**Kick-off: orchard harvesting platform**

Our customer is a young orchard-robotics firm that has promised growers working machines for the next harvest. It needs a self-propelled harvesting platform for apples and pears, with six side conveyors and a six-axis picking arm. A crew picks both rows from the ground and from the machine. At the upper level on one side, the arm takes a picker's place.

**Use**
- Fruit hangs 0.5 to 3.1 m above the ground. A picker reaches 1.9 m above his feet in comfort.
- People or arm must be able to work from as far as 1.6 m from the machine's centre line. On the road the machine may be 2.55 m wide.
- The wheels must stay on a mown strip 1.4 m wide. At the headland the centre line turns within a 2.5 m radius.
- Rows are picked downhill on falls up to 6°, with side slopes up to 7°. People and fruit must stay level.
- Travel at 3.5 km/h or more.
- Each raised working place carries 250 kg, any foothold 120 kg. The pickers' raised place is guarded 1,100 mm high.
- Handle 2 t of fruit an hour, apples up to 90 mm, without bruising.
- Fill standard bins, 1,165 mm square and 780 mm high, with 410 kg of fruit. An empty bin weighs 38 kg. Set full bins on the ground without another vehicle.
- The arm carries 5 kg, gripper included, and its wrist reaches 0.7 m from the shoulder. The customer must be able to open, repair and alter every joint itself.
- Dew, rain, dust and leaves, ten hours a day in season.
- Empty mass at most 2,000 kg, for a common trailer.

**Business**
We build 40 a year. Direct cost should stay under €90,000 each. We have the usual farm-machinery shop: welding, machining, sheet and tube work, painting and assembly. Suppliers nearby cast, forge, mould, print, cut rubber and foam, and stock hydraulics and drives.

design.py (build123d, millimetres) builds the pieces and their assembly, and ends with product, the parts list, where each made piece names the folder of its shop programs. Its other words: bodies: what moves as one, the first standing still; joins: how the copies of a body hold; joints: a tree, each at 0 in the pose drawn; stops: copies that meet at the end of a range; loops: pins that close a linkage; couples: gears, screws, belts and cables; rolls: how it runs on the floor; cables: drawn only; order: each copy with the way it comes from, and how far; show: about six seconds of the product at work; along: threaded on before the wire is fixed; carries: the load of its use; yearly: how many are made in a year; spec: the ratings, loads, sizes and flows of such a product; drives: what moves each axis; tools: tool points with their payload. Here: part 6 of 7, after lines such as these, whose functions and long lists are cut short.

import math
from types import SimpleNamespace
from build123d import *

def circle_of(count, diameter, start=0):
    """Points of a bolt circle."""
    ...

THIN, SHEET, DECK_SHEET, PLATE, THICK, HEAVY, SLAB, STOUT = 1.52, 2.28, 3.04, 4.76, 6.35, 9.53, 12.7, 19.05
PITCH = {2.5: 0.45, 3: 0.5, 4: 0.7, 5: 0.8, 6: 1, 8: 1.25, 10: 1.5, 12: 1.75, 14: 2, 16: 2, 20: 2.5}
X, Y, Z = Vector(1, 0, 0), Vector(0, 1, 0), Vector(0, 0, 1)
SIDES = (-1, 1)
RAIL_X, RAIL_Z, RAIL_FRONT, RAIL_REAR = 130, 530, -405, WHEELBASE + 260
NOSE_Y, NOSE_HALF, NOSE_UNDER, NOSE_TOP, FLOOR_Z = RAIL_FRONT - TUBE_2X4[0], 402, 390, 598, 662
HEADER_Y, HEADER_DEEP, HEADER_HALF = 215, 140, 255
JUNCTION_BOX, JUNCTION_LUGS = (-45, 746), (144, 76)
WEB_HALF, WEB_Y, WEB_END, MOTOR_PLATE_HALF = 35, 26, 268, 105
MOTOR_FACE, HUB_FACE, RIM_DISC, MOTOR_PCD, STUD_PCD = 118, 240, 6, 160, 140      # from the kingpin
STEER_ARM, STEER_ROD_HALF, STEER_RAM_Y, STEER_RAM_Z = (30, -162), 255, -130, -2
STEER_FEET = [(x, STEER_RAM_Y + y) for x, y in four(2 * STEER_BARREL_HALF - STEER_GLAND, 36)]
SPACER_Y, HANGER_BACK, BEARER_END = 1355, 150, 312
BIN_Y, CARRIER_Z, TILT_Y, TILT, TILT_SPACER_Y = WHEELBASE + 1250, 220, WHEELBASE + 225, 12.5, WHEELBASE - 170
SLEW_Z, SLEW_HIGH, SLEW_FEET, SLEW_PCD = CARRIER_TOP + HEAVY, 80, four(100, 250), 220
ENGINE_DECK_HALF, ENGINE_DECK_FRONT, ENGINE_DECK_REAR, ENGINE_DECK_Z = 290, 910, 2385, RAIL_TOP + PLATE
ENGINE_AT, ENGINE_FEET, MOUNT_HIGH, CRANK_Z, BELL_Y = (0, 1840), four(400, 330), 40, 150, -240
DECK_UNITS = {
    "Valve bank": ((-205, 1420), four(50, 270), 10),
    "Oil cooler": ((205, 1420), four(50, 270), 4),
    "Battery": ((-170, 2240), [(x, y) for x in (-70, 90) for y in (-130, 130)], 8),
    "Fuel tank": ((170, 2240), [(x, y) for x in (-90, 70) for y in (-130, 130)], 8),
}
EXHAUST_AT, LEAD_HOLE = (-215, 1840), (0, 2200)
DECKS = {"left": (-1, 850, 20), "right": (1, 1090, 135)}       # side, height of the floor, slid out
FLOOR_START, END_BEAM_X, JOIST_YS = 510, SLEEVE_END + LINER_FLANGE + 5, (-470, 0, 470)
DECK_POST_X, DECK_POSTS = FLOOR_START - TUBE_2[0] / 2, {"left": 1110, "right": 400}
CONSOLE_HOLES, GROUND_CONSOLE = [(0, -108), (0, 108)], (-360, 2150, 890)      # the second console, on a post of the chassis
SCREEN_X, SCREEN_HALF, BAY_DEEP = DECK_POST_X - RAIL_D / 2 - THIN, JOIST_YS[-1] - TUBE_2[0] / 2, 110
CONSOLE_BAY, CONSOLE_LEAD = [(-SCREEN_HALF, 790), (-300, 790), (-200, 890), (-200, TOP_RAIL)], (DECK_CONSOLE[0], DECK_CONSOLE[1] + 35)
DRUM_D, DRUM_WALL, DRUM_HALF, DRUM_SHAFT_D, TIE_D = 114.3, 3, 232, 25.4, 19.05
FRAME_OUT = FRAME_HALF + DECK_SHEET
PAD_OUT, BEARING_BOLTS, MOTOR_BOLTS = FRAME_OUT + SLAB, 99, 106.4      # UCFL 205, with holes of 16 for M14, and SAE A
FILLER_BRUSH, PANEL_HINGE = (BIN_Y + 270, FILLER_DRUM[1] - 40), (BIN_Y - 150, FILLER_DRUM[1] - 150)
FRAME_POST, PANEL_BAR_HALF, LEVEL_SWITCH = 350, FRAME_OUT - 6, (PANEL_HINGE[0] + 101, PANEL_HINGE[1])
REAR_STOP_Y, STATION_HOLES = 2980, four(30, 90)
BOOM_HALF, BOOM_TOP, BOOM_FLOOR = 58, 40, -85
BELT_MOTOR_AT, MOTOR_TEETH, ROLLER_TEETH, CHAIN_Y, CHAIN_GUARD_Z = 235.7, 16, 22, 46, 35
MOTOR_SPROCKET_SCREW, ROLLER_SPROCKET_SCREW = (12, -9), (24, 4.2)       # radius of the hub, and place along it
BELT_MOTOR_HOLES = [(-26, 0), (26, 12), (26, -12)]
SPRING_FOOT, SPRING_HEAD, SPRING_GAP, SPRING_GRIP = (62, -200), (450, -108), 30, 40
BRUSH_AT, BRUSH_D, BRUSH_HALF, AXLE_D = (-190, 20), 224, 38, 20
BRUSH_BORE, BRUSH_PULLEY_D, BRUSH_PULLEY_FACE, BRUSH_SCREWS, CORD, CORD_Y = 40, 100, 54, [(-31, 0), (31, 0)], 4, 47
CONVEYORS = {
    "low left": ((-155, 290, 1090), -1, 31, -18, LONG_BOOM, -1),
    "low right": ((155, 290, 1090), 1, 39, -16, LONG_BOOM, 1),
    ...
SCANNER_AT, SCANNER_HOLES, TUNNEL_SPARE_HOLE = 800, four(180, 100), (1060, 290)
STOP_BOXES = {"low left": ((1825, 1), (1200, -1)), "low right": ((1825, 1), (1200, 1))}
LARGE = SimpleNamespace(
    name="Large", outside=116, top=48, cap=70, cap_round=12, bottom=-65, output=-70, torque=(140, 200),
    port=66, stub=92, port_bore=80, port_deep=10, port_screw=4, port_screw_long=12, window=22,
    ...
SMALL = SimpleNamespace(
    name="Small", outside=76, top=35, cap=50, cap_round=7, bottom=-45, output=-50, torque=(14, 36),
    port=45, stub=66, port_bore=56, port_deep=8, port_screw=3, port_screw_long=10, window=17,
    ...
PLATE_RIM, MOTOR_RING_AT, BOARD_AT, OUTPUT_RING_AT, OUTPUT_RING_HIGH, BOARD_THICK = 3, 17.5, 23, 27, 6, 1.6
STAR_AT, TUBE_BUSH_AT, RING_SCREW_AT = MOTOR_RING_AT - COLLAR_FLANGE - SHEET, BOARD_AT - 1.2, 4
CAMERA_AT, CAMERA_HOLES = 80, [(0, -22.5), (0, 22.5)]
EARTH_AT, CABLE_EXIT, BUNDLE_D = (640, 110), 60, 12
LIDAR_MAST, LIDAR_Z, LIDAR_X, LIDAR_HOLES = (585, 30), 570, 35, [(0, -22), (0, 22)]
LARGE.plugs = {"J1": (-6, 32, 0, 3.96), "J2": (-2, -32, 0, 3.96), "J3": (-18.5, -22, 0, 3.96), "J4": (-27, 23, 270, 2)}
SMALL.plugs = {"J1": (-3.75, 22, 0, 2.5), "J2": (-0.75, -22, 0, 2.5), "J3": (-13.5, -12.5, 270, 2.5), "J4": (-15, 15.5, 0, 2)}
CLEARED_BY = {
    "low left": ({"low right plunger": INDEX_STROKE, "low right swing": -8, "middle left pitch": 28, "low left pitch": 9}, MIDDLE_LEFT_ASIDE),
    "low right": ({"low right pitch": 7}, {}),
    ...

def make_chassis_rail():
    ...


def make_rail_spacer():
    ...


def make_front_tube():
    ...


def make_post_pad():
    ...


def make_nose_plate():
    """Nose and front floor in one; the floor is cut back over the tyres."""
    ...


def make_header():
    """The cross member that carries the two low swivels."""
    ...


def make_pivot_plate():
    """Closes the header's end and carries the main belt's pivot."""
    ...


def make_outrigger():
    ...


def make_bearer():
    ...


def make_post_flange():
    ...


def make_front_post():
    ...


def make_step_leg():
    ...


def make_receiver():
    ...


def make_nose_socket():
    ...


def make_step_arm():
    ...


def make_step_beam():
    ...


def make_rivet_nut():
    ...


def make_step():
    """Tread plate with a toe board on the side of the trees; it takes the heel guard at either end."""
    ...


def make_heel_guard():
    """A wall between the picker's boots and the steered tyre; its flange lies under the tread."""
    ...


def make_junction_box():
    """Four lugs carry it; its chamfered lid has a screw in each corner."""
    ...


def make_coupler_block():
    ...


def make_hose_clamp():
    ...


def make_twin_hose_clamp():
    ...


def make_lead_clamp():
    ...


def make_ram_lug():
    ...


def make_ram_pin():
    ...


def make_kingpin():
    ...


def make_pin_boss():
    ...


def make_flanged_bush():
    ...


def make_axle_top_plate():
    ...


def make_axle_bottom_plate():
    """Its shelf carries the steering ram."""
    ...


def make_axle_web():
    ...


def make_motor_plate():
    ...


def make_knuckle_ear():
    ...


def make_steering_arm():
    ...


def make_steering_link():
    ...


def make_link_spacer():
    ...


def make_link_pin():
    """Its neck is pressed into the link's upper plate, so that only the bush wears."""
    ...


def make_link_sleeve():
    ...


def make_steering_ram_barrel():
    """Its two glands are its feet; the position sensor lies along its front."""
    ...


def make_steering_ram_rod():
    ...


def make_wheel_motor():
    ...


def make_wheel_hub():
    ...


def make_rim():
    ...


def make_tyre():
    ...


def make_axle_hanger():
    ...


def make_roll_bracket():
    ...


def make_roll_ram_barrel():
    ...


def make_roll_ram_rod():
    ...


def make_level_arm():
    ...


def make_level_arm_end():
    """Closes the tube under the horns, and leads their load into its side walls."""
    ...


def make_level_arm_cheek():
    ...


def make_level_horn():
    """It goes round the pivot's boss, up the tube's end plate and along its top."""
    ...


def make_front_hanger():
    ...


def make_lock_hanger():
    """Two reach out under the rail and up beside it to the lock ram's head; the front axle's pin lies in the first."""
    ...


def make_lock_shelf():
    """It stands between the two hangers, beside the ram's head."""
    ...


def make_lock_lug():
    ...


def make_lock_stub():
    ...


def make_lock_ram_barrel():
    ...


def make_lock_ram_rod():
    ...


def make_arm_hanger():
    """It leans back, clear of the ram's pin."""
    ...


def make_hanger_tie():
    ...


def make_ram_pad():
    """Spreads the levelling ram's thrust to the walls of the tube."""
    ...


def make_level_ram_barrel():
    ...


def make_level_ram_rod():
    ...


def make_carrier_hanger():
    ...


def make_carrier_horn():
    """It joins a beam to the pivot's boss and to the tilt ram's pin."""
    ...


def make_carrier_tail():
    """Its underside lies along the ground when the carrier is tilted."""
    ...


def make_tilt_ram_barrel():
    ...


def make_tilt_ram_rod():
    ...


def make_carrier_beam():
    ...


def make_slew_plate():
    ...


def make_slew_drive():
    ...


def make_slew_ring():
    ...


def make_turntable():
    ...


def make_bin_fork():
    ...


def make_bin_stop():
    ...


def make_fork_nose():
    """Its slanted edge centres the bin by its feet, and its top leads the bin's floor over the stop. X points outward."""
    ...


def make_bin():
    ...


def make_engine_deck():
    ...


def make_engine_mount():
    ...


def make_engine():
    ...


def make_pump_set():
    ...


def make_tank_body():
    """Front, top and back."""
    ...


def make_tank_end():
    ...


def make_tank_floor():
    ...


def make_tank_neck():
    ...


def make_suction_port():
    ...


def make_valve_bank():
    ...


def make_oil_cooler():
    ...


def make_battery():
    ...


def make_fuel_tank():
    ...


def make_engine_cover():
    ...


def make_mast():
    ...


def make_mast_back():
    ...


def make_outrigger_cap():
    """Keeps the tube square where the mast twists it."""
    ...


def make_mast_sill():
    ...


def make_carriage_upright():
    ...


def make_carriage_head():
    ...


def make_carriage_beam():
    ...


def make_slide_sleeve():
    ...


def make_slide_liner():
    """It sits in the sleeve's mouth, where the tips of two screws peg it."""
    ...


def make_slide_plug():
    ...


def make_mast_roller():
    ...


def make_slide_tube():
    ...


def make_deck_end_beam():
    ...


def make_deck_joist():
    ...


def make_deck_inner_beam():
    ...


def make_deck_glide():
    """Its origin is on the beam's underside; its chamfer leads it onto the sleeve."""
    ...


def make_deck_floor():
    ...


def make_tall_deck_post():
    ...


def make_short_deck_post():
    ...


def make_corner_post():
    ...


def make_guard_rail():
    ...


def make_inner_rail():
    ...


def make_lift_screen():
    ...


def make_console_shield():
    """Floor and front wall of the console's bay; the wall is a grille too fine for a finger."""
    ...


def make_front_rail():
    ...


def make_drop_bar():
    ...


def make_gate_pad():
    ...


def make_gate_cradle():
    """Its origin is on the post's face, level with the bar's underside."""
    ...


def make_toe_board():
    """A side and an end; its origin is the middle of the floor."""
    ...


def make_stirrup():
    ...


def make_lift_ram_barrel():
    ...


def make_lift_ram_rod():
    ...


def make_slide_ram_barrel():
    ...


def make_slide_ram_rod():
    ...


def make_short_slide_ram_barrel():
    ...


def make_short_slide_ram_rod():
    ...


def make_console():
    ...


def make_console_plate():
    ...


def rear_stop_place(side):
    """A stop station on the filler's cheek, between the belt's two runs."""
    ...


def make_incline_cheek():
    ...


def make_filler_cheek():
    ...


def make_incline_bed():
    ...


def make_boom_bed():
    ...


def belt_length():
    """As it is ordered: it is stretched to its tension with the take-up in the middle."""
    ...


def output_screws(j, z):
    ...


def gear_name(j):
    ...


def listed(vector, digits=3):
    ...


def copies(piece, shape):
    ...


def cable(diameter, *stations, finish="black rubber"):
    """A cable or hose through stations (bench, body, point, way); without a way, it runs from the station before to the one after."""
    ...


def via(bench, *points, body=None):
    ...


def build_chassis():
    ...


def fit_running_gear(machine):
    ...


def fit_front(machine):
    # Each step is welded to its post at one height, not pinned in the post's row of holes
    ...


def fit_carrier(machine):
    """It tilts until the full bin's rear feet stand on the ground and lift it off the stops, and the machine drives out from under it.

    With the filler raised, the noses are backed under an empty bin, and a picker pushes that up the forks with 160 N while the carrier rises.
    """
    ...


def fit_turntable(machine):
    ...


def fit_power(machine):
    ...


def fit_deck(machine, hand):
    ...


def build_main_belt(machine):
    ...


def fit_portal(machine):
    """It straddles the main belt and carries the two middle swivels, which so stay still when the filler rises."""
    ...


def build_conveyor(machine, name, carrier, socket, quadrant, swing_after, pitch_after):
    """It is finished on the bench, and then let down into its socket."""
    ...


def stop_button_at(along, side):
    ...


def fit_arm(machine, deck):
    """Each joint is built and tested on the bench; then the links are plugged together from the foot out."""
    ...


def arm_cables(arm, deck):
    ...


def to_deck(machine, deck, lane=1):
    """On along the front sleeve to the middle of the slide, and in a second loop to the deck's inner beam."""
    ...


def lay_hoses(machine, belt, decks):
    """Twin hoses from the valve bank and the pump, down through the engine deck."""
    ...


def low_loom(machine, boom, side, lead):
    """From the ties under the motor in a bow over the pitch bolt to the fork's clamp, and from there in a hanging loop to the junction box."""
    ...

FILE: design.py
def lay_cables(machine, belt, decks, booms):
    """Each belt motor's lead hangs in a loop under its swivel; the low and middle ones first arch up beside the cheek."""
    # The ties that hold leads and hoses to frames and booms, and the glands of the bought boxes, are not drawn
    chassis = lambda *points: via(machine, *points)
    box_x, box_z = JUNCTION_BOX
    to_box = lambda side, k: chassis((side * 280, 190 - 7 * k, 775), (box_x + side * 150, 160 - 7 * k, FLOOR_Z + 30), (box_x + side * 60, 200 - 6 * k, box_z - 55 + 18 * (k % 2)))
    down_the_frame = lambda side, k: via(belt, (side * (252 + 8 * k), 1000, 1000)) + chassis((side * (290 + 8 * k), 925, 860), (side * (332 + 8 * k), 850, 790), (side * (300 + 8 * k), 560, 770))
    along_the_filler = lambda side, start, drop: via(belt, *[(side * 256, y, z - drop) for y, z in ((3700, 1620), (3450, 1720), (2900, 1585), (2600, 1520), (2150, 1350), (1760, 1310), (1250, 1160)) if y < start])
    for name, boom in booms.items():
        _, side, _, _, _, motor_side = CONVEYORS[name]
        y = motor_side * (BOOM_HALF + 33)
        loop = [(boom, boom.body, (BELT_MOTOR_AT + 175, y, 0), X), *via(boom, (BELT_MOTOR_AT + 205, y, -70), (BELT_MOTOR_AT + 60, 1.15 * y, -170))]
        if name.startswith("low"):
            cable(8, loop[0], (boom, boom.body, (BELT_MOTOR_AT + 210, y, -34), -Z), *low_loom(machine, boom, side, "motor"))
            # The two stop buttons are in series
            far, near = (stop_button_at(*box) + Vector(-20, 0, -27) for box in STOP_BOXES[name])
            cable(7, *via(boom, far, far + (-80, 0, -30), (1550, far.Y / 2, -96), (1300, near.Y / 2, -100), near + (-70, 0, -50), near + (-40, 0, -12), near - Z * 8))
            cable(7, *via(boom, near, near + (-50, 0, -35), (1110, near.Y, -124), (960, near.Y, -124), (700, near.Y, -124)), *low_loom(machine, boom, side, "stop"))
        elif name.startswith("middle"):
            arch = via(boom, (BELT_MOTOR_AT + 100, 1.2 * y, -110), (220, 1.35 * y, -60), (125, 1.3 * y, 35)) + via(boom.fork, (50, 1.25 * y, -45), (28, 1.25 * y, -200))
            cable(8, *loop[:2], *arch, *chassis((side * 325, 720, 1270), (side * 296, 800, 1150), (side * 296, 810, 1000), (side * 296, 790, 880), (side * 300, 560, 785)), *to_box(side, 1))
        else:
            y = CONVEYORS[name][0][1]
            cable(8, *loop, *via(belt, (side * 258, y - 160, 1660), (side * 256, y - 200, 1345), (side * 256, 1250, 1175)), *down_the_frame(side, 0), *to_box(side, 2))
            cable(5, (boom.switch, belt.body, (13, 0, 5), X), *via(belt, (side * 285, y + 135, 1700), (side * 262, y + 125, 1400)),
                  *along_the_filler(side, y + 120, 25), *down_the_frame(side, 3), *to_box(side, 5))
    cable(7, *via(booms["low left"], (SCANNER_AT - 105, 0, 380), (620, -70, 300), (560, -85, 120), (500, -95, -20)), *low_loom(machine, booms["low left"], -1, "scanner"))
    y, z = FILLER_BRUSH
    cable(8, *via(belt, (FRAME_OUT + 33, y, z + 175), (262, y - 120, z + 330)), *along_the_filler(1, BIN_Y, 0), *down_the_frame(1, 1), *to_box(1, 3))
    y, z = LEVEL_SWITCH
    cable(5, (belt, belt.body, (FRAME_OUT + 21.5, y, z), X), *via(belt, (282, y, z + 50), (250, y + 20, z + 300)), *along_the_filler(1, BIN_Y, 9), *down_the_frame(1, 2), *to_box(1, 4))
    for side in SIDES:
        station = belt.aside(belt.body, rear_stop_place(side))
        cable(7, (station, belt.body, (-34, 0, 25), -X), *along_the_filler(side, REAR_STOP_Y, 17), *down_the_frame(side, 4), *to_box(side, 6))

    from_box = lambda side: chassis((box_x + 10 * side, HEADER_Y, box_z), (box_x + 12 * side, HEADER_Y + 60, box_z - 20), (side * 62, 390, 600), (side * 72, 600, RAIL_Z),
                                    (side * 52, 880, 564), (side * 49, 1020, 570), (side * 49, 1170, 568))
    (x, y), _, _ = DECK_UNITS["Battery"]
    front_post, rear_post = ((x + 55, y + end * 85, ENGINE_DECK_Z + 233) for end in SIDES)
    cable(24, *from_box(1), *chassis((75, 1270, 490), (78, SPACER_Y, 460), (78, 1480, 520), (70, 1950, RAIL_Z), (-5, 2130, 510), (-14, LEAD_HOLE[1], 600), (-14, 2230, 780), (-55, 2290, 865), rear_post))
    cable(14, *chassis(front_post, (-70, 2115, 850), (120, 2085, 830), (195, 2010, 765), (190, 1930, 756)))      # starter and alternator
    cable(14, *chassis(rear_post, (-160, 2275, 848), (-195, 2150, 835), (-205, 2060, 765), (-200, 1985, 700), (-150, 1945, 685)))       # their return, past the engine's rubber mounts
    # The loom to the valve bank, and on from there to the travel pump's control, the cooler's fan, the engine's start and stop, and the second console
    cable(14, *from_box(-1), *chassis((-70, 1255, 565), (-90, 1290, 640), (-125, 1318, 680), (-163, 1322, 685)))
    cable(7, *chassis((-163, 1495, 722), (-110, 1497, 760), (-62, 1500, 800)))
    cable(6, *chassis((-163, 1510, 722), (-90, 1545, 860), (110, 1545, 865), (170, 1495, 795)))
    cable(7, *chassis((-163, 1522, 722), (-140, 1570, 720), (-160, 1660, 735), (-148, 1700, 740)))
    x, y, z = GROUND_CONSOLE
    cable(8, *chassis((-163, 1526, 690), (-100, 1570, 660), (-70, 1590, 560), (-80, 1700, RAIL_Z), (-80, 2080, 520), (-115, 2190, 462), (-290, y + 45, 490), (x, y + 45, 620),
                      (x - 70, y + 70, z - 140), (x - 70, y + 70, z - 95)))

    left, right = decks["left"], decks["right"]
    cable(8, *to_box(-1, 4)[::-1], *chassis((-315, 560, 700), (-322, 790, 640)), *to_deck(machine, left),
          *via(left, *[(FLOOR_START - 14, y, -20) for y in (300, 0, -220)], (SCREEN_X - 14, -380, -18), *[(DECK_POST_X - 40, JOIST_YS[0] + 20, z) for z in (80, 300, 600)],
               *[(*CONSOLE_LEAD, z) for z in (740, 790, 835)]))
    cable(9, *to_box(1, 8)[::-1], *chassis((325, 560, 700), (340, 760, 640)), *to_deck(machine, right, 2),
          *via(right, (FLOOR_START - 12, -390, 50), (525, -330, 95), (563, -300, 100)))        # the two stop channels and CAN, to the arm's controller
    cable(22, *chassis(front_post, (-50, 2120, 830), (30, 2085, 700), (180, 2085, 615), (265, 2110, 612), (300, 2030, 612), (280, 1700, 612), (280, 1200, 612), (300, 960, 615), (328, 880, 628)),
          *to_deck(machine, right), *via(right, (FLOOR_START - 5, -350, 35), (528, -260, 22), (528, -50, 20), (545, 80, 22), (610, 150, 50), (672, 150, 60)))
    cable(5, (right, right.body, (EARTH_AT[0], EARTH_AT[1] + 22, THICK + 3), Y), *via(right, (648, 168, 18), (672, 185, 28)), finish="#8bb52a plastic")
    for d, points in ((9, ((740, 48, 90), (740, -10, 95), (740, -66, 100))), (7, ((808, 130, 40), (850, 130, 40))), (7, ((740, 212, 50), (745, 250, 55), (750, 285, 66))),
                      (6, ((930, 48, 40), (930, -10, 45), (930, -66, 50))),
                      (6, ((870, 48, 30), (800, 10, 20), (650, 20, 40), (612, 25, 150), (608, 30, 400), (640, 50, LIDAR_Z - 40), (680, 45, LIDAR_Z), (654, 30, LIDAR_Z + 20))),
                      (7, ((1095, -216, 35), (1085, -170, 40), (1037, -150, 45))),      # the tray's stop button
                      (5, ((900, 330, 142), (975, 305, 135), (1015, 250, 60), (1035, 130, 20), (1020, 0, 25), (1000, -66, 50)))):        # the two air valves
        cable(d, *via(right, *points))


def build_machine():
    machine = build_chassis()
    fit_running_gear(machine)
    fit_power(machine)
    fit_carrier(machine)
    fit_turntable(machine)
    belt = build_main_belt(machine)
    fit_portal(machine)
    decks = {hand: fit_deck(machine, hand) for hand in DECKS}
    sockets = {**machine.sockets, **belt.sockets}
    booms = {name: build_conveyor(machine, name, "chassis" if name in machine.sockets else belt.body, *sockets[name], *after) for name, after in CLEARED_BY.items()}
    fit_front(machine)
    machine.arm = fit_arm(machine, decks["right"])
    lay_hoses(machine, belt, decks)
    lay_cables(machine, belt, decks, booms)
    arm_cables(machine.arm, decks["right"])
    return machine


machine = build_machine()

# ---- What each piece is made of, or bought as ----

S235, S355, C45, CRMO = "mild steel S235", "structural steel S355", "steel C45", "alloy steel 42CrMo4"
AL_SHEET, AL_BAR, AL_CAST = "aluminium 5052-H32", "aluminium 6061-T6", "aluminium A356"
BRONZE, EPDM, ACETAL = "phosphor bronze", "rubber EPDM", "acetal (POM)"
ORANGE, SLATE, BLACK, ZINC = "#e8480f paint", "#55566b paint", "#1c1d22 paint", "zinc steel"
GREY, SILVER, PALE_BLUE, GREEN = "#8b949e paint", "aluminium", "#b9d6ee paint", "#0f8f84 paint"
BLUE = "#0b52d8 plastic"


def made(folder, material, finish, **words):
    return {"folder": folder, "material": material, "finish": finish, **words}


def bought(name, finish, material, grams, *threads, **words):
    return {"bought": name, "finish": finish, "material": material, "grams": grams, **({"threads": list(threads)} if threads else {}), **words}


def thread(size, start, along, length, male=False, pitch=None):
    return {"male": male, "d": size, "pitch": pitch or PITCH[size], "from": listed(Vector(start)), "to": listed(Vector(start) + along * length)}


def tapped_holes(size, depth, points, along=Z):
    return [thread(size, point, along, depth) for point in points]


PIECES = {
    "Chassis rail": made("chassis_rail", S355, SLATE),
    "Rail spacer": made("rail_spacer", S355, SLATE),
    "Front tube": made("front_tube", S355, SLATE),
    "Post pad": made("post_pad", S355, SLATE),
    "Nose plate": made("nose_plate", S235, "#6b6c84 paint"),
    "Nose socket": made("nose_socket", S235, SLATE),
    "Header": made("header", S355, ORANGE),
    "Pivot plate": made("pivot_plate", S355, ORANGE),
    "Outrigger": made("outrigger", S355, SLATE),
    "Outrigger cap": made("outrigger_cap", S355, SLATE),
    "Bearer": made("bearer", S355, SLATE),
    "Post flange": made("post_flange", S355, ZINC),
    "Front post": made("front_post", S355, ZINC),
    "Step leg": made("step_leg", S355, ZINC),
    "Receiver": made("receiver", S235, ZINC),
    "Step arm": made("step_arm", S355, ZINC),
    "Step beam": made("step_beam", S355, ZINC),
    "Rivet nut": bought("blind rivet nut M8, flush head", ZINC, S235, 6, thread(8, (0, 0, 0), -Z, 17)),
    "Step": made("step", AL_SHEET, SILVER),
    "Heel guard": made("heel_guard", S235, BLACK),
    "Junction box": bought("CAN controller with tilt sensor, fuses and two-channel stop relay, 12 V 125 A, IP65", "#4d5568 plastic", "PA6-GF30", 1400),
    "Coupler block": bought("hydraulic manifold with two quick couplings G3/8", "steel", S235, 1100),
    "Hose clamp": bought("clamp DIN 3015-1 size 2, bore 13, with weld plate, cover and bolts", BLACK, S235, 100),
    "Twin hose clamp": bought("twin clamp DIN 3015-3 size 2, bores 13, with weld plate, cover and bolt", BLACK, S235, 140),
    "Lead clamp": bought("clamp DIN 3015-1 size 2, bore 16, with weld plate, cover and bolts", BLACK, S235, 100),
    "Ram lug": made("ram_lug", S355, SLATE),
    "Ram pin": made("ram_pin", CRMO, ZINC),
    "Kingpin": made("kingpin", CRMO, ZINC),
    "Hanger pin": made("kingpin", CRMO, ZINC),
    "Pin boss": made("pin_boss", S355, BLACK),
    "Flanged bush": bought("self-lubricating flanged bush ISO 4379 F 25 x 32 x 30", "bronze", BRONZE, 90),
    "Axle top plate": made("axle_top_plate", S355, BLACK),
    "Axle bottom plate": made("axle_bottom_plate", S355, BLACK),
    "Axle web": made("axle_web", S355, BLACK),
    "Motor plate": made("motor_plate", S355, BLACK),
    "Knuckle ear": made("knuckle_ear", S355, BLACK),
    "Steering arm": made("steering_arm", S355, BLACK),
    "Steering link": made("steering_link", S355, ZINC),
    "Link spacer": made("link_spacer", S355, ZINC),
    "Link pin": made("link_pin", CRMO, ZINC),
    "Link sleeve": made("link_sleeve", BRONZE, "bronze"),
    "Steering ram barrel": bought("double-rod hydraulic cylinder 50/32, stroke 170, with position sensor", ORANGE, S355, 3900, *tapped_holes(10, 14, [(x, y - STEER_RAM_Y, -WEB_HALF - STEER_RAM_Z) for x, y in STEER_FEET])),
    "Steering ram rod": bought("double-rod hydraulic cylinder 50/32, stroke 170, with position sensor", "chrome", C45, 3400),
    "Wheel motor": bought("orbital wheel motor 315 cm3 with taper bearings and spring brake, 700 N m", BLACK, "cast iron", 12500),
    "Wheel hub": bought("orbital wheel motor 315 cm3 with taper bearings and spring brake, 700 N m", "steel", C45, 4000, *tapped_holes(12, 19, [(x, y, HUB_FACE - MOTOR_FACE) for x, y in circle_of(5, STUD_PCD)], -Z)),
    "Rim": bought("wheel 23 x 10.50-12 with lugged tyre of 8 plies, 1000 kg, 5 studs on 140", ORANGE, S235, 6500),
    "Tyre": bought("wheel 23 x 10.50-12 with lugged tyre of 8 plies, 1000 kg, 5 studs on 140", "#2b2724 rubber", "rubber", 11000),
    "Axle hanger": made("axle_hanger", S355, SLATE),
    "Roll bracket": made("roll_bracket", S355, SLATE),
    "Roll ram barrel": bought("hydraulic cylinder 70/35, stroke 72, with load-holding valves and position sensor", BLACK, S355, 3300),
    "Roll ram rod": bought("hydraulic cylinder 70/35, stroke 72, with load-holding valves and position sensor", "chrome", C45, 1700),
    "Level arm": made("level_arm", S355, BLACK),
    "Level arm end": made("level_arm_end", S355, BLACK),
    "Level arm cheek": made("level_arm_cheek", S355, BLACK),
    "Level horn": made("level_horn", S355, BLACK),
    "Front hanger": made("front_hanger", S355, BLACK),
    "Lock hanger": made("lock_hanger", S355, BLACK),
    "Lock shelf": made("lock_shelf", S355, BLACK),
    "Lock lug": made("lock_lug", S355, BLACK),
    "Lock stub": made("lock_stub", S355, BLACK),
    "Lock ram barrel": bought("hydraulic cylinder 50/25, stroke 64, with load-holding valves and position sensor", BLACK, S355, 2200),
    "Lock ram rod": bought("hydraulic cylinder 50/25, stroke 64, with load-holding valves and position sensor", "chrome", C45, 940),
    "Arm hanger": made("arm_hanger", S355, SLATE),
    "Hanger tie": made("hanger_tie", S355, SLATE),
    "Ram pad": made("ram_pad", S355, SLATE),
    "Level ram barrel": bought("hydraulic cylinder 70/35, stroke 80, with load-holding valves and position sensor", BLACK, S355, 3800),
    "Level ram rod": bought("hydraulic cylinder 70/35, stroke 80, with load-holding valves and position sensor", "chrome", C45, 2100),
    "Carrier hanger": made("carrier_hanger", S355, SLATE),
    "Carrier horn": made("carrier_horn", S355, SLATE),
    "Carrier tail": made("carrier_tail", S355, SLATE),
    "Tilt ram barrel": bought("hydraulic cylinder 60/30, stroke 72, with load-holding valves and position sensor", BLACK, S355, 3400),
    "Tilt ram rod": bought("hydraulic cylinder 60/30, stroke 72, with load-holding valves and position sensor", "chrome", C45, 1950),
    "Carrier beam": made("carrier_beam", S355, SLATE),
    "Slew plate": made("slew_plate", S355, SLATE),
    "Slew drive": bought("slewing ring with worm gear and orbital motor, 5 rpm, 600 N m, index sensor", BLACK, "cast iron", 24000, *tapped_holes(12, 24, SLEW_FEET)),
    "Slew ring": bought("slewing ring with worm gear and orbital motor, 5 rpm, 600 N m, index sensor", "steel", C45, 11000, *tapped_holes(12, 24, [(x, y, SLEW_HIGH) for x, y in circle_of(6, SLEW_PCD)], -Z)),
    "Turntable": made("turntable", S355, ZINC),
    "Bin fork": made("bin_fork", S355, ZINC),
    "Bin stop": made("bin_stop", S355, ZINC),
    "Fork nose": made("fork_nose", S355, ZINC),
    "Bin": bought("fruit bin 1165 x 1165 x 780", "#3f5a44 plastic", "HDPE", 38000, prop=True),
    "Engine deck": made("engine_deck", S235, SLATE),
    "Engine mount": bought("rubber mount 60 x 40, two M10 threads", "black rubber", "rubber", 220, thread(10, (0, 0, 0), Z, 17), thread(10, (0, 0, MOUNT_HIGH), -Z, 17)),
    "Engine": bought("air-cooled twin diesel engine 14 kW with starter, 12 V 220 A alternator, bell housing and coupling", "#40444a paint", "cast iron", 88000, *tapped_holes(12, 24, [(side * MOTOR_BOLTS / 2, BELL_Y, CRANK_Z) for side in SIDES], Y)),
    "Pump set": bought("travel pump 18 cm3, electric control, with load-sensing piston pump 8 cm3, SAE A flange, 210 bar", BLACK, "cast iron", 14000),
    "Tank body": made("tank_body", S235, ORANGE),
    "Tank end": made("tank_end", S235, ORANGE),
    "Tank floor": made("tank_floor", S235, ORANGE),
    "Tank neck": bought("weld-in tank neck 48 with cap, breather and 10 um return filter", BLACK, S235, 700),
    "Suction port": bought("weld-in suction strainer G3/4", "steel", S235, 300),
    "Valve bank": bought("closed-centre load-sensing manifold with 13 proportional valves, 12 V, CAN node, relief and dump valve", "#33363c paint", "cast iron", 19000),
    "Oil cooler": bought("oil cooler 3 kW with fan 12 V 80 W", BLACK, AL_BAR, 4500),
    "Battery": bought("battery 12 V 60 Ah, size D23, with terminal covers, isolator, 250 A main fuse and two 125 A fuses, in its tray", "#23252b plastic", "PP", 16000),
    "Fuel tank": bought("diesel tank 15 l with cap and gauge", "#23252b plastic", "HDPE", 2200),
    "Engine cover": made("engine_cover", S235, ORANGE),
    "Mast": made("mast", S355, "#3c3f4a paint"),
    "Mast back": made("mast_back", S355, "#3c3f4a paint"),
    "Mast sill": made("mast_sill", S355, SLATE),
    "Carriage upright": made("carriage_upright", S355, ORANGE),
    "Carriage head": made("carriage_head", S355, ORANGE),
    "Carriage beam": made("carriage_beam", S355, ORANGE),
    "Slide sleeve": made("slide_sleeve", S355, ORANGE),
    "Slide liner": bought("acetal telescope bush for square tube 63.5 on 50.8", "black plastic", ACETAL, 60),
    "Slide plug": bought("ribbed acetal slide plug for square tube 50.8 in 63.5", "black plastic", ACETAL, 90),
    "Deck glide": bought("push-in acetal glide 38 x 5 with ribbed stem 12", "white plastic", ACETAL, 9),
    "Mast roller": bought("combined mast bearing 75.2 with adjustable side roller and weld-on stub", "steel", S355, 900),
    "Slide tube": made("slide_tube", S355, ORANGE),
    "Deck end beam": made("deck_end_beam", S355, ORANGE),
    "Deck joist": made("deck_joist", S355, ORANGE),
    "Deck inner beam": made("deck_inner_beam", S355, ORANGE),
    "Deck floor": made("deck_floor", AL_SHEET, SILVER),
    "Tall deck post": made("tall_deck_post", S355, "#f26a10 paint"),
    "Short deck post": made("short_deck_post", S355, "#f26a10 paint"),
    "Corner post": made("corner_post", S355, ORANGE),
    "Guard rail": made("guard_rail", S355, ORANGE),
    "Inner rail": made("inner_rail", S355, ORANGE),
    "Lift screen": made("lift_screen", S235, ORANGE),
    "Console shield": made("console_shield", S235, SLATE),
    "Front rail": made("front_rail", S355, ORANGE),
    "Drop bar": made("drop_bar", S355, BLACK),
    "Gate pad": made("gate_pad", S355, ORANGE),
    "Gate cradle": made("gate_cradle", S355, ORANGE),
    "Toe board": made("toe_board", AL_SHEET, SILVER),
    "Stirrup": made("stirrup", S355, ORANGE),
    "Lift ram barrel": bought("hydraulic cylinder 40/25, stroke 800, with load-holding valve and position sensor", BLACK, S355, 5400),
    "Lift ram rod": bought("hydraulic cylinder 40/25, stroke 800, with load-holding valve and position sensor", "chrome", C45, 3700),
    "Slide ram barrel": bought("hydraulic cylinder 40/25, stroke 600, with load-holding valves and position sensor", BLACK, S355, 4200),
    "Slide ram rod": bought("hydraulic cylinder 40/25, stroke 600, with load-holding valves and position sensor", "chrome", C45, 2900),
    "Short slide ram barrel": bought("hydraulic cylinder 40/25, stroke 580, with load-holding valves and position sensor", BLACK, S355, 4200),
    "Short slide ram rod": bought("hydraulic cylinder 40/25, stroke 580, with load-holding valves and position sensor", "chrome", C45, 2900),
    "Console": bought("operator console with joystick, key switch and stop button, CAN, 12 V", "#5d6577 plastic", "PA6-GF30", 1800),
    "Console plate": made("console_plate", S235, ORANGE),
    "Incline cheek": made("incline_cheek", S235, "#3c3f4a paint"),
    "Filler cheek": made("filler_cheek", S235, ORANGE),
    "Incline bed": made("incline_bed", S235, "#3c3f4a paint"),
    "Boom bed": made("boom_bed", S235, "#3c3f4a paint"),
    "Filler hood": made("filler_hood", S235, ORANGE),
    "Hood bar": made("hood_bar", S235, ORANGE),
    "Foot pan": made("foot_pan", S235, GREEN),
    "Left incline guide": made("left_incline_guide", S235, GREEN),
    "Right incline guide": made("right_incline_guide", S235, GREEN),
    "Boom guide": made("boom_guide", S235, GREEN),
    "Guide pad": made("guide_pad", "foam", "#0f8f84 rubber"),
    "Middle landing plate": made("middle_landing_plate", S235, "#c3c8cc paint"),
    "Top landing plate": made("top_landing_plate", S235, ORANGE),
    "Middle landing pad": made("middle_landing_pad", "foam", "#1d2a2c rubber"),
    "Top landing pad": made("top_landing_pad", "foam", "#1d2a2c rubber"),
    "Header pad": made("header_pad", "foam", "#0f8f84 rubber"),
    "Hood pad": made("hood_pad", "foam", "#0f8f84 rubber"),
    "Tie rod": made("tie_rod", S235, ORANGE),
    "Filler yoke": made("filler_yoke", S355, ORANGE),
    "Yoke plate": made("yoke_plate", S355, ORANGE),
    "Frame post": made("frame_post", S355, ORANGE),
    "Frame bridge": made("frame_bridge", S355, ORANGE),
    "Portal post": made("portal_post", S355, "#3c3f4a paint"),
    "Portal bar": made("portal_bar", S235, "#c3c8cc paint"),
    "Portal foot": made("portal_foot", S355, "#3c3f4a paint"),
    "Portal pad": made("portal_pad", S355, SLATE),
    "Bearing pad": made("bearing_pad", S355, "#3c3f4a paint"),
    "Motor pad": made("motor_pad", S355, ORANGE),
    "Pivot boss": made("pivot_boss", S355, "#3c3f4a paint"),
    "Pivot sleeve": made("pivot_sleeve", BRONZE, "bronze"),
    "Drum shell": made("drum_shell", S235, ZINC),
    "Drum hub": made("drum_hub", S235, ZINC),
    "Keyed hub": made("keyed_hub", S235, ZINC),
    "Drum lagging": bought("bonded rubber drum lagging 1.5 thick", "black rubber", "rubber", 260),
    "Drum shaft": made("drum_shaft", C45, "steel"),
    "Drive drum shaft": made("drive_drum_shaft", C45, "steel"),
    "Filler brush shaft": made("filler_brush_shaft", C45, "steel"),
    "Flange bearing": bought("flange bearing UCFL 205-16", "#2f4a3c paint", "cast iron", 480),
    "Flange bearing ring": bought("flange bearing UCFL 205-16", "steel", "bearing steel 100Cr6", 110, thread(6, (17, 0, 31.5), -X, 4.3)),
    "Belt motor": bought("orbital motor 100 cm3, SAE A flange, keyed 25.4 shaft, 190 N m", BLACK, "cast iron", 5200),
    "Belt motor shaft": bought("orbital motor 100 cm3, SAE A flange, keyed 25.4 shaft, 190 N m", "steel", C45, 400),
    "Guide wheel": made("guide_wheel", ACETAL, "white plastic"),
    "Guide axle": made("guide_axle", C45, ZINC),
    "Guide spacer": made("guide_spacer", AL_BAR, SILVER),
    "Jack block": made("jack_block", S355, ZINC),
    "Jack lug": made("jack_lug", S355, ORANGE),
    "Wave belt": bought(f"cross-rigid wave belt {2 * DRUM_HALF} wide, laced, PVC on polyester, {belt_length():.0f} long", "#0f8f84 rubber", "rubber", 26000),
    "Filler brush": bought("nylon roller brush 224 x 400, bore 25.4", BLUE, "PA6", 3000, thread(6, (0, 24, -210), -Y, 11.3)),
    "Panel bar": made("panel_bar", S235, ZINC),
    "Sensing panel": made("sensing_panel", S235, ZINC),
    "Panel pad": made("panel_pad", "foam", "#0f8f84 rubber"),
    "Level switch": bought("inductive switch M12 x 1, range 4, 12 V, IP67, with its outer nut", "steel", "stainless steel 303", 35, thread(12, (0, 0, 0), -Z, 28.5, male=True, pitch=1)),
    "Filler ram barrel": bought("hydraulic cylinder 50/30, stroke 430, with load-holding valve and position sensor", BLACK, S355, 5600),
    "Filler ram rod": bought("hydraulic cylinder 50/30, stroke 430, with load-holding valve and position sensor", "chrome", C45, 4300),
    "Long trough": made("long_trough", AL_SHEET, GREY),
    "Short trough": made("short_trough", AL_SHEET, GREY),
    "Long bed": made("long_bed", AL_SHEET, GREY),
    "Short bed": made("short_bed", AL_SHEET, GREY),
    "Tip guard": made("tip_guard", AL_SHEET, GREY),
    "Lug pad": made("lug_pad", AL_SHEET, GREY),
    "Boom lug": made("boom_lug", AL_SHEET, GREY),
    "Belt roller": made("belt_roller", AL_BAR, SILVER),
    "Roller axle": made("roller_axle", C45, ZINC),
    "Tension block": made("tension_block", S235, ZINC),
    "Long peg belt": bought("PVC cleated belt 78 wide, laced, 4360 long", "black rubber", "rubber", 1500),
    "Short peg belt": bought("PVC cleated belt 78 wide, laced, 2820 long", "black rubber", "rubber", 950),
    "Long skirt": made("long_skirt", EPDM, "black rubber"),
    "Short skirt": made("short_skirt", EPDM, "black rubber"),
    "Tip skirt": made("tip_skirt", EPDM, "black rubber"),
    "Skirt strip": made("skirt_strip", AL_SHEET, SILVER),
    "Belt gearmotor": bought("DC motor 12 V 100 W with worm gear 30:1, 100 rpm, 7 N m, IP65", "#c9ced4 paint", AL_BAR, 1500, *tapped_holes(5, 10, BELT_MOTOR_HOLES)),
    "Belt gearmotor shaft": bought("DC motor 12 V 100 W with worm gear 30:1, 100 rpm, 7 N m, IP65", "steel", C45, 40),
    "Motor sprocket": bought("sprocket 05B-1, 16 teeth, bore 10, tapped for a set screw", "blackened steel", C45, 60, thread(5, (MOTOR_SPROCKET_SCREW[0], 0, MOTOR_SPROCKET_SCREW[1]), -X, 7)),
    "Roller sprocket": bought("sprocket 05B-1, 22 teeth, bore 40, tapped for a set screw", "blackened steel", C45, 75, thread(4, (ROLLER_SPROCKET_SCREW[0], 0, ROLLER_SPROCKET_SCREW[1]), -X, 4)),
    "Drive chain": bought("roller chain ISO 606 05B-1, 78 links, with connecting link", "steel", C45, 115),
    "Chain guard": made("chain_guard", AL_SHEET, GREY),
    "Fork base": made("fork_base", S355, GREY),
    "Round cheek": made("round_cheek", S355, GREY),
    "Low cheek": made("low_cheek", S355, GREY),
    "Fork lug": made("fork_lug", S355, GREY),
    "Apron plate": made("apron_plate", S235, GREY),
    "Apron": made("apron", EPDM, "#17a596 rubber"),
    "Swivel spindle": made("swivel_spindle", CRMO, GREY),
    "Swivel socket": made("swivel_socket", S355, "#3c3f4a paint"),
    "Low quadrant": made("low_quadrant", S355, "#3c3f4a paint"),
    "Middle quadrant": made("middle_quadrant", S355, "#3c3f4a paint"),
    "Top quadrant": made("top_quadrant", S355, "#3c3f4a paint"),
    "Park switch": bought("flat inductive switch, range 6, 12 V, IP67", "black plastic", "PA6", 30),
    "Swivel bearing inner ring": bought("sealed deep-groove ball bearing 6206-2RS", "steel", "bearing steel 100Cr6", 80),
    "Swivel bearing outer ring": bought("sealed deep-groove ball bearing 6206-2RS", "steel", "bearing steel 100Cr6", 120),
    "Stop pin": bought("hardened dowel pin ISO 8734 10 x 40", "steel", "bearing steel 100Cr6", 25),
    "Index plunger": bought("sprung index plunger M16 with knob and rest position, hardened pin 8", ZINC, S235, 45, thread(16, (0, 0, 0), -Z, 12, male=True)),
    "Index pin": bought("sprung index plunger M16 with knob and rest position, hardened pin 8", "black plastic", C45, 35),
    "Pitch bush": made("pitch_bush", BRONZE, "bronze"),
    "Long gas spring barrel": bought("locking gas spring 28/10 with release lever, 900 N, stroke 150", BLACK, S235, 600),
    "Long gas spring rod": bought("locking gas spring 28/10 with release lever, 900 N, stroke 150", "chrome", C45, 200),
    "Short gas spring barrel": bought("locking gas spring 28/10 with release lever, 350 N, stroke 200", BLACK, S235, 500),
    "Short gas spring rod": bought("locking gas spring 28/10 with release lever, 350 N, stroke 200", "chrome", C45, 170),
    "Shoulder screw": bought("ISO 7379 shoulder screw 10x40 M8", "blackened steel", CRMO, 38, thread(8, (0, 0, -SPRING_GRIP), -Z, 13, male=True)),
    "Brush arm": made("brush_arm", S355, GREY),
    "Brush axle": made("brush_axle", C45, ZINC),
    "Brush hub": made("brush_hub", ACETAL, "white plastic"),
    "Transfer brush": bought("nylon roller brush 224 x 76 on an aluminium core, bore 40", BLUE, AL_BAR, 700, *tapped_holes(5, 12, [(x, y, BRUSH_HALF) for x, y in BRUSH_SCREWS], -Z)),
    "Brush cord": bought("welded elastic round belt 4, fitted 8% stretched", "#e8a23a rubber", "rubber", 10),
    "Tunnel roof": made("tunnel_roof", AL_SHEET, "#dfe3ea paint"),
    "Tunnel cover": made("tunnel_cover", AL_SHEET, "#f1f1f3 paint"),
    "Star knob": bought("star knob DIN 6336, 50, with stud M6 x 30", "black plastic", "PA6-GF30", 40, thread(6, (0, 0, 0), -Z, 30, male=True)),
    "Tunnel side": made("tunnel_side", AL_SHEET, "#c3c8cc paint"),
    "Tunnel leg": made("tunnel_leg", AL_BAR, "#c3c8cc paint"),
    "Tunnel bearer": made("tunnel_bearer", AL_BAR, "#c3c8cc paint"),
    "Grab bar": made("grab_bar", AL_BAR, BLACK),
    "Tube plug": bought("ribbed plug for tube 25.4 x 3", "black plastic", "LDPE", 4),
    "Tunnel curtain": made("tunnel_curtain", EPDM, "#20261c rubber"),
    "Bristle strip": bought("nylon strip brush 100 x 110, self-adhesive holder", "#b9b4ab plastic", "PA6", 50),
    "Fruit scanner": bought("camera and near-infrared sensor with lamps, 12 V 25 W", BLACK, AL_BAR, 1600, *tapped_holes(5, 12, SCANNER_HOLES, -Z)),
    "Stop box": made("stop_box", AL_BAR, "#c3c8cc paint"),
    "Stop box end": made("stop_box_end", AL_SHEET, "#c3c8cc paint"),
    "Stop button": bought("emergency stop button 40 with contact block, two break contacts 10 A, IP67", "#e0202a plastic", "PA6", 30, thread(22, (0, 0, 0), -Z, 16, male=True, pitch=1.5)),
    "Stop contact": bought("emergency stop button 40 with contact block, two break contacts 10 A, IP67", "#23252b plastic", "PA6", 35, thread(22, (0, 0, 0), -Z, 18, pitch=1.5)),
    "Stop station": bought("emergency stop button 40 in its box, two break contacts 10 A, IP67", "#e0202a plastic", "PA6", 190),
    "Bow handle": bought("bow handle 160, for M6 screws", "black plastic", "PA6-GF30", 90),
    "Large housing": made("large_housing", AL_CAST, "#c4c8ce paint"),
    "Small housing": made("small_housing", AL_CAST, "#c4c8ce paint"),
    "Large gear ring": bought(gear_name(LARGE), "steel", "alloy steel 42CrMo4", 600),
    "Small gear ring": bought(gear_name(SMALL), "steel", "alloy steel 42CrMo4", 170),
    "Large gear output": bought(gear_name(LARGE), "steel", "alloy steel 42CrMo4", 520, *tapped_holes(LARGE.output_screw, 7, output_screws(LARGE, LARGE.collar_top))),
    "Small gear output": bought(gear_name(SMALL), "steel", "alloy steel 42CrMo4", 150, *tapped_holes(SMALL.output_screw, 7, output_screws(SMALL, SMALL.collar_top))),
    "Large wave generator": bought(gear_name(LARGE), "steel", "bearing steel 100Cr6", 190),
    "Small wave generator": bought(gear_name(SMALL), "steel", "bearing steel 100Cr6", 55),
    "Large stator": bought("frameless servo motor 85 x 26, 48 V, 1.9 N m at 10 A rms, 2.8 N m at 15 A for 5 s, 3100 rpm", "copper", "electrical steel M270-35A", 560),
    "Small stator": bought("frameless servo motor 50 x 14, 48 V 4 A, 0.55 N m, 3000 rpm", "copper", "electrical steel M270-35A", 110),
    "Large rotor": bought("frameless servo motor 85 x 26, 48 V, 1.9 N m at 10 A rms, 2.8 N m at 15 A for 5 s, 3100 rpm", "steel", S235, 140),
    "Small rotor": bought("frameless servo motor 50 x 14, 48 V 4 A, 0.55 N m, 3000 rpm", "steel", S235, 30),
    "Large rotor shaft": made("large_rotor_shaft", C45, "steel"),
    "Small rotor shaft": made("small_rotor_shaft", C45, "steel"),
    "Large bearing plate": made("large_bearing_plate", AL_BAR, SILVER),
    "Small bearing plate": made("small_bearing_plate", AL_BAR, SILVER),
    "Stand-off": bought("hexagon stand-off M3 x 20, male and female", "brass", "brass C360", 4, thread(3, (0, 0, 0), -Z, 8, male=True), thread(3, (0, 0, BOARD_AT - PLATE_RIM), -Z, 8)),
    "Brake solenoid": bought("solenoid actuator 48 V 2 W, stroke 4, with sprung brake pin", "zinc steel", S235, 7, thread(4, (0, 0, 0), -Z, PLATE_RIM, male=True)),
    "Brake pin": bought("solenoid actuator 48 V 2 W, stroke 4, with sprung brake pin", "steel", C45, 1),
    "Large brake star": made("large_brake_star", C45, "steel"),
    "Large brake collar": made("large_brake_collar", BRONZE, "bronze"),
    "Large brake spring": bought("disc spring 38 x 28.2 x 0.8, free height 1.5", "blackened steel", "spring steel", 3, flexible=True),
    "Small brake star": made("small_brake_star", C45, "steel"),
    "Small brake collar": made("small_brake_collar", BRONZE, "bronze"),
    "Small brake spring": bought("disc spring 27 x 20.2 x 0.4, free height 0.9", "blackened steel", "spring steel", 1, flexible=True),
    "Large motor ring": bought("encoder magnet ring, bore 24", "blackened steel", S235, 6),
    "Small motor ring": bought("encoder magnet ring, bore 16", "blackened steel", S235, 4),
    "Large output ring": bought("encoder magnet ring on a hub with set screw, bore 18", "blackened steel", S235, 12, thread(3, (LARGE.journal / 2 + 4, 0, RING_SCREW_AT), -X, 4)),
    "Small output ring": bought("encoder magnet ring on a hub with set screw, bore 12", "blackened steel", S235, 9, thread(3, (SMALL.journal / 2 + 4, 0, RING_SCREW_AT), -X, 4)),
    "Large output flange": made("large_output_flange", AL_BAR, SILVER),
    "Small output flange": made("small_output_flange", AL_BAR, SILVER),
    "Large cable tube": made("large_cable_tube", AL_BAR, SILVER),
    "Large tube bush": bought("polymer plain bush 18 x 20 x 4", "#55585e plastic", ACETAL, 0.4),
    "Small cable tube": made("small_cable_tube", AL_BAR, SILVER),
    "Small tube bush": bought("polymer plain bush 12 x 14 x 4", "#55585e plastic", ACETAL, 0.3),
    "Large seal ring": made("large_seal_ring", AL_BAR, "#5a5f68 paint"),
    "Small seal ring": made("small_seal_ring", AL_BAR, "#5a5f68 paint"),
    "Large shaft seal": bought("NBR shaft seal 86 x 92 x 4", "black rubber", "rubber NBR", 4),
    "Small shaft seal": bought("NBR shaft seal 60 x 66 x 4", "black rubber", "rubber NBR", 3),
    "Large drive board": made("large_drive_board", "FR4", "#1c6b3a plastic"),
    "Small drive board": made("small_drive_board", "FR4", "#1c6b3a plastic"),
    "Large cap": made("large_cap", "PA12", PALE_BLUE),
    "Small cap": made("small_cap", "PA12", PALE_BLUE),
    "Large cap gasket": made("large_cap_gasket", "foam", "#2a2c33 rubber"),
    "Small cap gasket": made("small_cap_gasket", "foam", "#2a2c33 rubber"),
    "Upper arm tube": made("upper_arm_tube", AL_BAR, SILVER),
    "Forearm tube": made("forearm_tube", AL_BAR, SILVER),
    "Elbow": made("elbow", AL_CAST, "#70747e paint"),
    "Arm foot": made("arm_foot", AL_BAR, SILVER),

    "Tool flange": made("tool_flange", AL_BAR, SILVER),
    "Gripper adapter": made("gripper_adapter", AL_BAR, "#23253a paint"),
    "Gripper body": made("gripper_body", "PA12", "white plastic"),
    "Finger": made("finger", "PA12", "white plastic"),
    "Finger pad": made("finger_pad", "rubber NR", "#f0d9cc rubber"),
    "Finger ram barrel": bought("single-acting pneumatic cylinder 16/6, stroke 16, spring return", "aluminium", AL_BAR, 85),
    "Finger ram rod": bought("single-acting pneumatic cylinder 16/6, stroke 16, spring return", "chrome", "stainless steel 304", 32),
    "Threaded insert": bought("bond-in insert M10 x 14", "brass", "brass C360", 9, thread(10, (0, 0, 0), -Z, 14)),
    "Suction cup": bought("bellows suction cup 40 on a stem M10", "#e8d3c8 rubber", "silicone", 25, thread(10, (0, 0, 0), -Z, 14, male=True)),
    "Depth camera": bought("colour and depth camera 90 x 25 x 25, USB 5 V", "aluminium", AL_BAR, 75, *tapped_holes(3, 5, CAMERA_HOLES)),
    "Robot tray": made("robot_tray", S235, "#c3c8cc paint"),
    "Pedestal": made("pedestal", S355, BLACK),
    "Pedestal beam": made("pedestal_beam", S355, BLACK),
    "Tray rib": made("tray_rib", S235, "#c3c8cc paint"),
    "Grommet": bought("split grommet 25 for cable 4 to 5", "black rubber", "rubber EPDM", 4),
    "Earth lug": bought("ring terminal M6 for 6 mm2, with toothed washer", "steel", "copper", 4),
    "Upper arm strap": bought("hook-and-loop strap 16 x 330", "black plastic", "fabric", 5),
    "Forearm strap": bought("hook-and-loop strap 16 x 260", "black plastic", "fabric", 4),
    "Pedestal plate": made("pedestal_plate", S355, "#c3c8cc paint"),
    "Arm controller": bought("robot controller 475 x 423 x 268, 230 V, with 48 V 12 A supply, safety inputs and two fans", "#17181f paint", S235, 15000),
    "Computer": bought("fanless graphics computer 12 V 120 W, IP65", "#2a2c33 paint", AL_BAR, 3200),
    "Inverter": bought("inverter 12 V to 230 V, 1.5 kW, with earth-leakage breaker, IP65", "#24407c paint", AL_BAR, 3600),
    "Compressor": bought("compressor 12 V 240 W, 6 bar, with 4 l receiver, regulator, ejector and two valves", BLACK, AL_BAR, 6500),
    "Lidar mast": made("lidar_mast", S235, BLACK),
    "Lidar hood": made("lidar_hood", S235, "#4a4260 paint"),
    "Lidar shelf": made("lidar_shelf", S235, "#4a4260 paint"),
    "Hood cheek": made("hood_cheek", S235, "#4a4260 paint"),
    "Lidar": bought("lidar 12 V 10 W, Ethernet", "white plastic", AL_BAR, 700, *tapped_holes(5, 10, LIDAR_HOLES)),
    "Bearing 6002 inner ring": {"bought": "BEARING 6002"},
    "Bearing 6002 outer ring": {"bought": "BEARING 6002"},
    "Bearing 6803 inner ring": {"bought": "BEARING 6803"},
    "Bearing 6803 outer ring": {"bought": "BEARING 6803"},
    "Bearing 6805 inner ring": {"bought": "BEARING 6805"},
    "Bearing 6805 outer ring": {"bought": "BEARING 6805"},
    "Bolt M10x20": {"bought": "ISO4017 M10x20"},
    "Bolt M10x25": {"bought": "ISO4017 M10x25"},
    "Bolt M10x40": {"bought": "ISO4017 M10x40"},
    "Bolt M10x80": {"bought": "ISO4017 M10x80"},
    "Bolt M12x20": {"bought": "ISO4017 M12x20"},
    "Bolt M12x25": {"bought": "ISO4017 M12x25"},
    "Bolt M12x30": {"bought": "ISO4017 M12x30"},
    "Bolt M12x35": {"bought": "ISO4017 M12x35"},
    "Bolt M14x25": {"bought": "ISO4017 M14x25"},
    "Bolt M6x16": {"bought": "ISO4017 M6x16"},
    "Bolt M8x16": {"bought": "ISO4017 M8x16"},
    "Bolt M8x20": {"bought": "ISO4017 M8x20"},
    "Bolt M8x25": {"bought": "ISO4017 M8x25"},
    "Button screw M3x10": {"bought": "ISO7380 M3x10"},
    "Button screw M4x12": {"bought": "ISO7380 M4x12"},
    "Button screw M4x16": {"bought": "ISO7380 M4x16"},
    "Button screw M5x10": {"bought": "ISO7380 M5x10"},
    "Button screw M6x6": {"bought": "ISO7380 M6x6"},
    "Button screw M8x20": {"bought": "ISO7380 M8x20"},
    "Clinch nut M6": {"bought": "CLINCH M6"},
    "Dowel 6x14": {"bought": "ISO2338 6x14"},
    "Dowel 3x10": {"bought": "ISO2338 3x10"},
    "Dowel 4x12": {"bought": "ISO2338 4x12"},
    "Dowel 8x20": {"bought": "ISO2338 8x20"},
    "Lock nut M16": {"bought": "ISO7040 M16"},
    "Lock nut M20": {"bought": "ISO7040 M20"},
    "Lock nut M4": {"bought": "ISO10511 M4"},
    "Lock nut M6": {"bought": "ISO7040 M6"},
    "Lock nut M8": {"bought": "ISO7040 M8"},
    "Screw M3x10": {"bought": "ISO4762 M3x10"},
    "Screw M3x20": {"bought": "ISO4762 M3x20"},
    "Screw M3x30": {"bought": "ISO4762 M3x30"},
    "Screw M4x12": {"bought": "ISO4762 M4x12"},
    "Screw M4x16": {"bought": "ISO4762 M4x16"},
    "Screw M4x25": {"bought": "ISO4762 M4x25"},
    "Screw M4x30": {"bought": "ISO4762 M4x30"},
    "Screw M4x40": {"bought": "ISO4762 M4x40"},
    "Screw M5x10": {"bought": "ISO4762 M5x10"},
    "Screw M5x12": {"bought": "ISO4762 M5x12"},
    "Screw M5x25": {"bought": "ISO4762 M5x25"},
    "Screw M6x10": {"bought": "ISO4762 M6x10"},
    "Screw M6x12": {"bought": "ISO4762 M6x12"},
    "Screw M6x16": {"bought": "ISO4762 M6x16"},
    "Screw M6x30": {"bought": "ISO4762 M6x30"},
    "Screw M6x45": {"bought": "ISO4762 M6x45"},
    "Screw M6x8": {"bought": "ISO4762 M6x8"},
    "Screw M8x10": {"bought": "ISO4762 M8x10"},
    "Screw M8x20": {"bought": "ISO4762 M8x20"},
    "Set screw M3x4": {"bought": "ISO4026 M3x4"},
    "Set screw M4x4": {"bought": "ISO4026 M4x4"},
    "Set screw M5x8": {"bought": "ISO4026 M5x8"},
    "Set screw M6x10": {"bought": "ISO4026 M6x10"},
    "Set screw M6x6": {"bought": "ISO4026 M6x6"},
    "Set screw M8x16": {"bought": "ISO4026 M8x16"},
    "Thin nut M10": {"bought": "ISO4035 M10"},
    "Thin nut M12x1": {"bought": "ISO4035 M12x1"},
    "Washer M20": {"bought": "ISO7089 M20"},
}

if __name__ == "__main__":
    assembly = Compound(children=[
        *copies("Chassis rail", make_chassis_rail()),  # Chassis rail
        *copies("Rail spacer", make_rail_spacer()),  # Rail spacer
        *copies("Front tube", make_front_tube()),  # Front tube
        *copies("Post pad", make_post_pad()),  # Post pad
        *copies("Nose plate", make_nose_plate()),  # Nose plate
        *copies("Nose socket", make_nose_socket()),  # Nose socket
        *copies("Header", make_header()),  # Header
        *copies("Pivot plate", make_pivot_plate()),  # Pivot plate
        *copies("Outrigger", make_outrigger()),  # Outrigger
        *copies("Outrigger cap", make_outrigger_cap()),  # Outrigger cap
        *copies("Bearer", make_bearer()),  # Bearer
        *copies("Post flange", make_post_flange()),  # Post flange
        *copies("Front post", make_front_post()),  # Front post
        *copies("Step leg", make_step_leg()),  # Step leg
        *copies("Receiver", make_receiver()),  # Receiver
        *copies("Step arm", make_step_arm()),  # Step arm
        *copies("Step beam", make_step_beam()),  # Step beam
        *copies("Rivet nut", make_rivet_nut()),  # Rivet nut
        *copies("Step", make_step()),  # Step
        *copies("Heel guard", make_heel_guard()),  # Heel guard
        *copies("Junction box", make_junction_box()),  # Junction box
        *copies("Coupler block", make_coupler_block()),  # Coupler block
        *copies("Hose clamp", make_hose_clamp()),  # Hose clamp
        *copies("Twin hose clamp", make_twin_hose_clamp()),  # Twin hose clamp
        *copies("Lead clamp", make_lead_clamp()),  # Lead clamp
        *copies("Ram lug", make_ram_lug()),  # Ram lug
        *copies("Ram pin", make_ram_pin()),  # Ram pin
        *copies("Kingpin", make_kingpin()),  # Kingpin
        *copies("Hanger pin", make_kingpin()),  # Hanger pin
        *copies("Pin boss", make_pin_boss()),  # Pin boss
        *copies("Flanged bush", make_flanged_bush()),  # Flanged bush
        *copies("Axle top plate", make_axle_top_plate()),  # Axle top plate
        *copies("Axle bottom plate", make_axle_bottom_plate()),  # Axle bottom plate
        *copies("Axle web", make_axle_web()),  # Axle web
        *copies("Motor plate", make_motor_plate()),  # Motor plate
        *copies("Knuckle ear", make_knuckle_ear()),  # Knuckle ear
        *copies("Steering arm", make_steering_arm()),  # Steering arm
        *copies("Steering link", make_steering_link()),  # Steering link
        *copies("Link spacer", make_link_spacer()),  # Link spacer
        *copies("Link pin", make_link_pin()),  # Link pin
        *copies("Link sleeve", make_link_sleeve()),  # Link sleeve
        *copies("Steering ram barrel", make_steering_ram_barrel()),  # Steering ram barrel
        *copies("Steering ram rod", make_steering_ram_rod()),  # Steering ram rod
        *copies("Wheel motor", make_wheel_motor()),  # Wheel motor
        *copies("Wheel hub", make_wheel_hub()),  # Wheel hub
        *copies("Rim", make_rim()),  # Rim
        *copies("Tyre", make_tyre()),  # Tyre
        *copies("Axle hanger", make_axle_hanger()),  # Axle hanger
        *copies("Roll bracket", make_roll_bracket()),  # Roll bracket
        *copies("Roll ram barrel", make_roll_ram_barrel()),  # Roll ram barrel
        *copies("Roll ram rod", make_roll_ram_rod()),  # Roll ram rod
        *copies("Level arm", make_level_arm()),  # Level arm
        *copies("Level arm end", make_level_arm_end()),  # Level arm end
        *copies("Level arm cheek", make_level_arm_cheek()),  # Level arm cheek
        *copies("Level horn", make_level_horn()),  # Level horn
        *copies("Front hanger", make_front_hanger()),  # Front hanger
        *copies("Lock hanger", make_lock_hanger()),  # Lock hanger
        *copies("Lock shelf", make_lock_shelf()),  # Lock shelf
        *copies("Lock lug", make_lock_lug()),  # Lock lug
        *copies("Lock stub", make_lock_stub()),  # Lock stub
        *copies("Lock ram barrel", make_lock_ram_barrel()),  # Lock ram barrel
        *copies("Lock ram rod", make_lock_ram_rod()),  # Lock ram rod
        *copies("Arm hanger", make_arm_hanger()),  # Arm hanger
        *copies("Hanger tie", make_hanger_tie()),  # Hanger tie
        *copies("Ram pad", make_ram_pad()),  # Ram pad
        *copies("Level ram barrel", make_level_ram_barrel()),  # Level ram barrel
        *copies("Level ram rod", make_level_ram_rod()),  # Level ram rod
        *copies("Carrier hanger", make_carrier_hanger()),  # Carrier hanger
        *copies("Carrier horn", make_carrier_horn()),  # Carrier horn
        *copies("Carrier tail", make_carrier_tail()),  # Carrier tail
        *copies("Tilt ram barrel", make_tilt_ram_barrel()),  # Tilt ram barrel
        *copies("Tilt ram rod", make_tilt_ram_rod()),  # Tilt ram rod
        *copies("Carrier beam", make_carrier_beam()),  # Carrier beam
        *copies("Slew plate", make_slew_plate()),  # Slew plate
        *copies("Slew drive", make_slew_drive()),  # Slew drive
        *copies("Slew ring", make_slew_ring()),  # Slew ring
        *copies("Turntable", make_turntable()),  # Turntable
        *copies("Bin fork", make_bin_fork()),  # Bin fork
        *copies("Bin stop", make_bin_stop()),  # Bin stop
        *copies("Fork nose", make_fork_nose()),  # Fork nose
        *copies("Bin", make_bin()),  # Bin
        *copies("Engine deck", make_engine_deck()),  # Engine deck
        *copies("Engine mount", make_engine_mount()),  # Engine mount
        *copies("Engine", make_engine()),  # Engine
        *copies("Pump set", make_pump_set()),  # Pump set
        *copies("Tank body", make_tank_body()),  # Tank body
        *copies("Tank end", make_tank_end()),  # Tank end
        *copies("Tank floor", make_tank_floor()),  # Tank floor
        *copies("Tank neck", make_tank_neck()),  # Tank neck
        *copies("Suction port", make_suction_port()),  # Suction port
        *copies("Valve bank", make_valve_bank()),  # Valve bank
        *copies("Oil cooler", make_oil_cooler()),  # Oil cooler
        *copies("Battery", make_battery()),  # Battery
        *copies("Fuel tank", make_fuel_tank()),  # Fuel tank
        *copies("Engine cover", make_engine_cover()),  # Engine cover
        *copies("Mast", make_mast()),  # Mast
        *copies("Mast back", make_mast_back()),  # Mast back
        *copies("Mast sill", make_mast_sill()),  # Mast sill
        *copies("Carriage upright", make_carriage_upright()),  # Carriage upright
        *copies("Carriage head", make_carriage_head()),  # Carriage head
        *copies("Carriage beam", make_carriage_beam()),  # Carriage beam
        *copies("Slide sleeve", make_slide_sleeve()),  # Slide sleeve
        *copies("Slide liner", make_slide_liner()),  # Slide liner
        *copies("Slide plug", make_slide_plug()),  # Slide plug
        *copies("Deck glide", make_deck_glide()),  # Deck glide
        *copies("Mast roller", make_mast_roller()),  # Mast roller
        *copies("Slide tube", make_slide_tube()),  # Slide tube
        *copies("Deck end beam", make_deck_end_beam()),  # Deck end beam
        *copies("Deck joist", make_deck_joist()),  # Deck joist
        *copies("Deck inner beam", make_deck_inner_beam()),  # Deck inner beam
        *copies("Deck floor", make_deck_floor()),  # Deck floor
        *copies("Tall deck post", make_tall_deck_post()),  # Tall deck post
        *copies("Short deck post", make_short_deck_post()),  # Short deck post
        *copies("Corner post", make_corner_post()),  # Corner post
        *copies("Guard rail", make_guard_rail()),  # Guard rail
        *copies("Inner rail", make_inner_rail()),  # Inner rail
        *copies("Lift screen", make_lift_screen()),  # Lift screen
        *copies("Console shield", make_console_shield()),  # Console shield
        *copies("Front rail", make_front_rail()),  # Front rail
        *copies("Drop bar", make_drop_bar()),  # Drop bar
        *copies("Gate pad", make_gate_pad()),  # Gate pad
        *copies("Gate cradle", make_gate_cradle()),  # Gate cradle
        *copies("Toe board", make_toe_board()),  # Toe board
        *copies("Stirrup", make_stirrup()),  # Stirrup
        *copies("Lift ram barrel", make_lift_ram_barrel()),  # Lift ram barrel
        *copies("Lift ram rod", make_lift_ram_rod()),  # Lift ram rod
        *copies("Slide ram barrel", make_slide_ram_barrel()),  # Slide ram barrel
        *copies("Slide ram rod", make_slide_ram_rod()),  # Slide ram rod
        *copies("Short slide ram barrel", make_short_slide_ram_barrel()),  # Short slide ram barrel
        *copies("Short slide ram rod", make_short_slide_ram_rod()),  # Short slide ram rod
        *copies("Console", make_console()),  # Console
        *copies("Console plate", make_console_plate()),  # Console plate
        *copies("Incline cheek", make_incline_cheek()),  # Incline cheek
        *copies("Filler cheek", make_filler_cheek()),  # Filler cheek
        *copies("Incline bed", make_incline_bed()),  # Incline bed
        *copies("Boom bed", make_boom_bed()),  # Boom bed
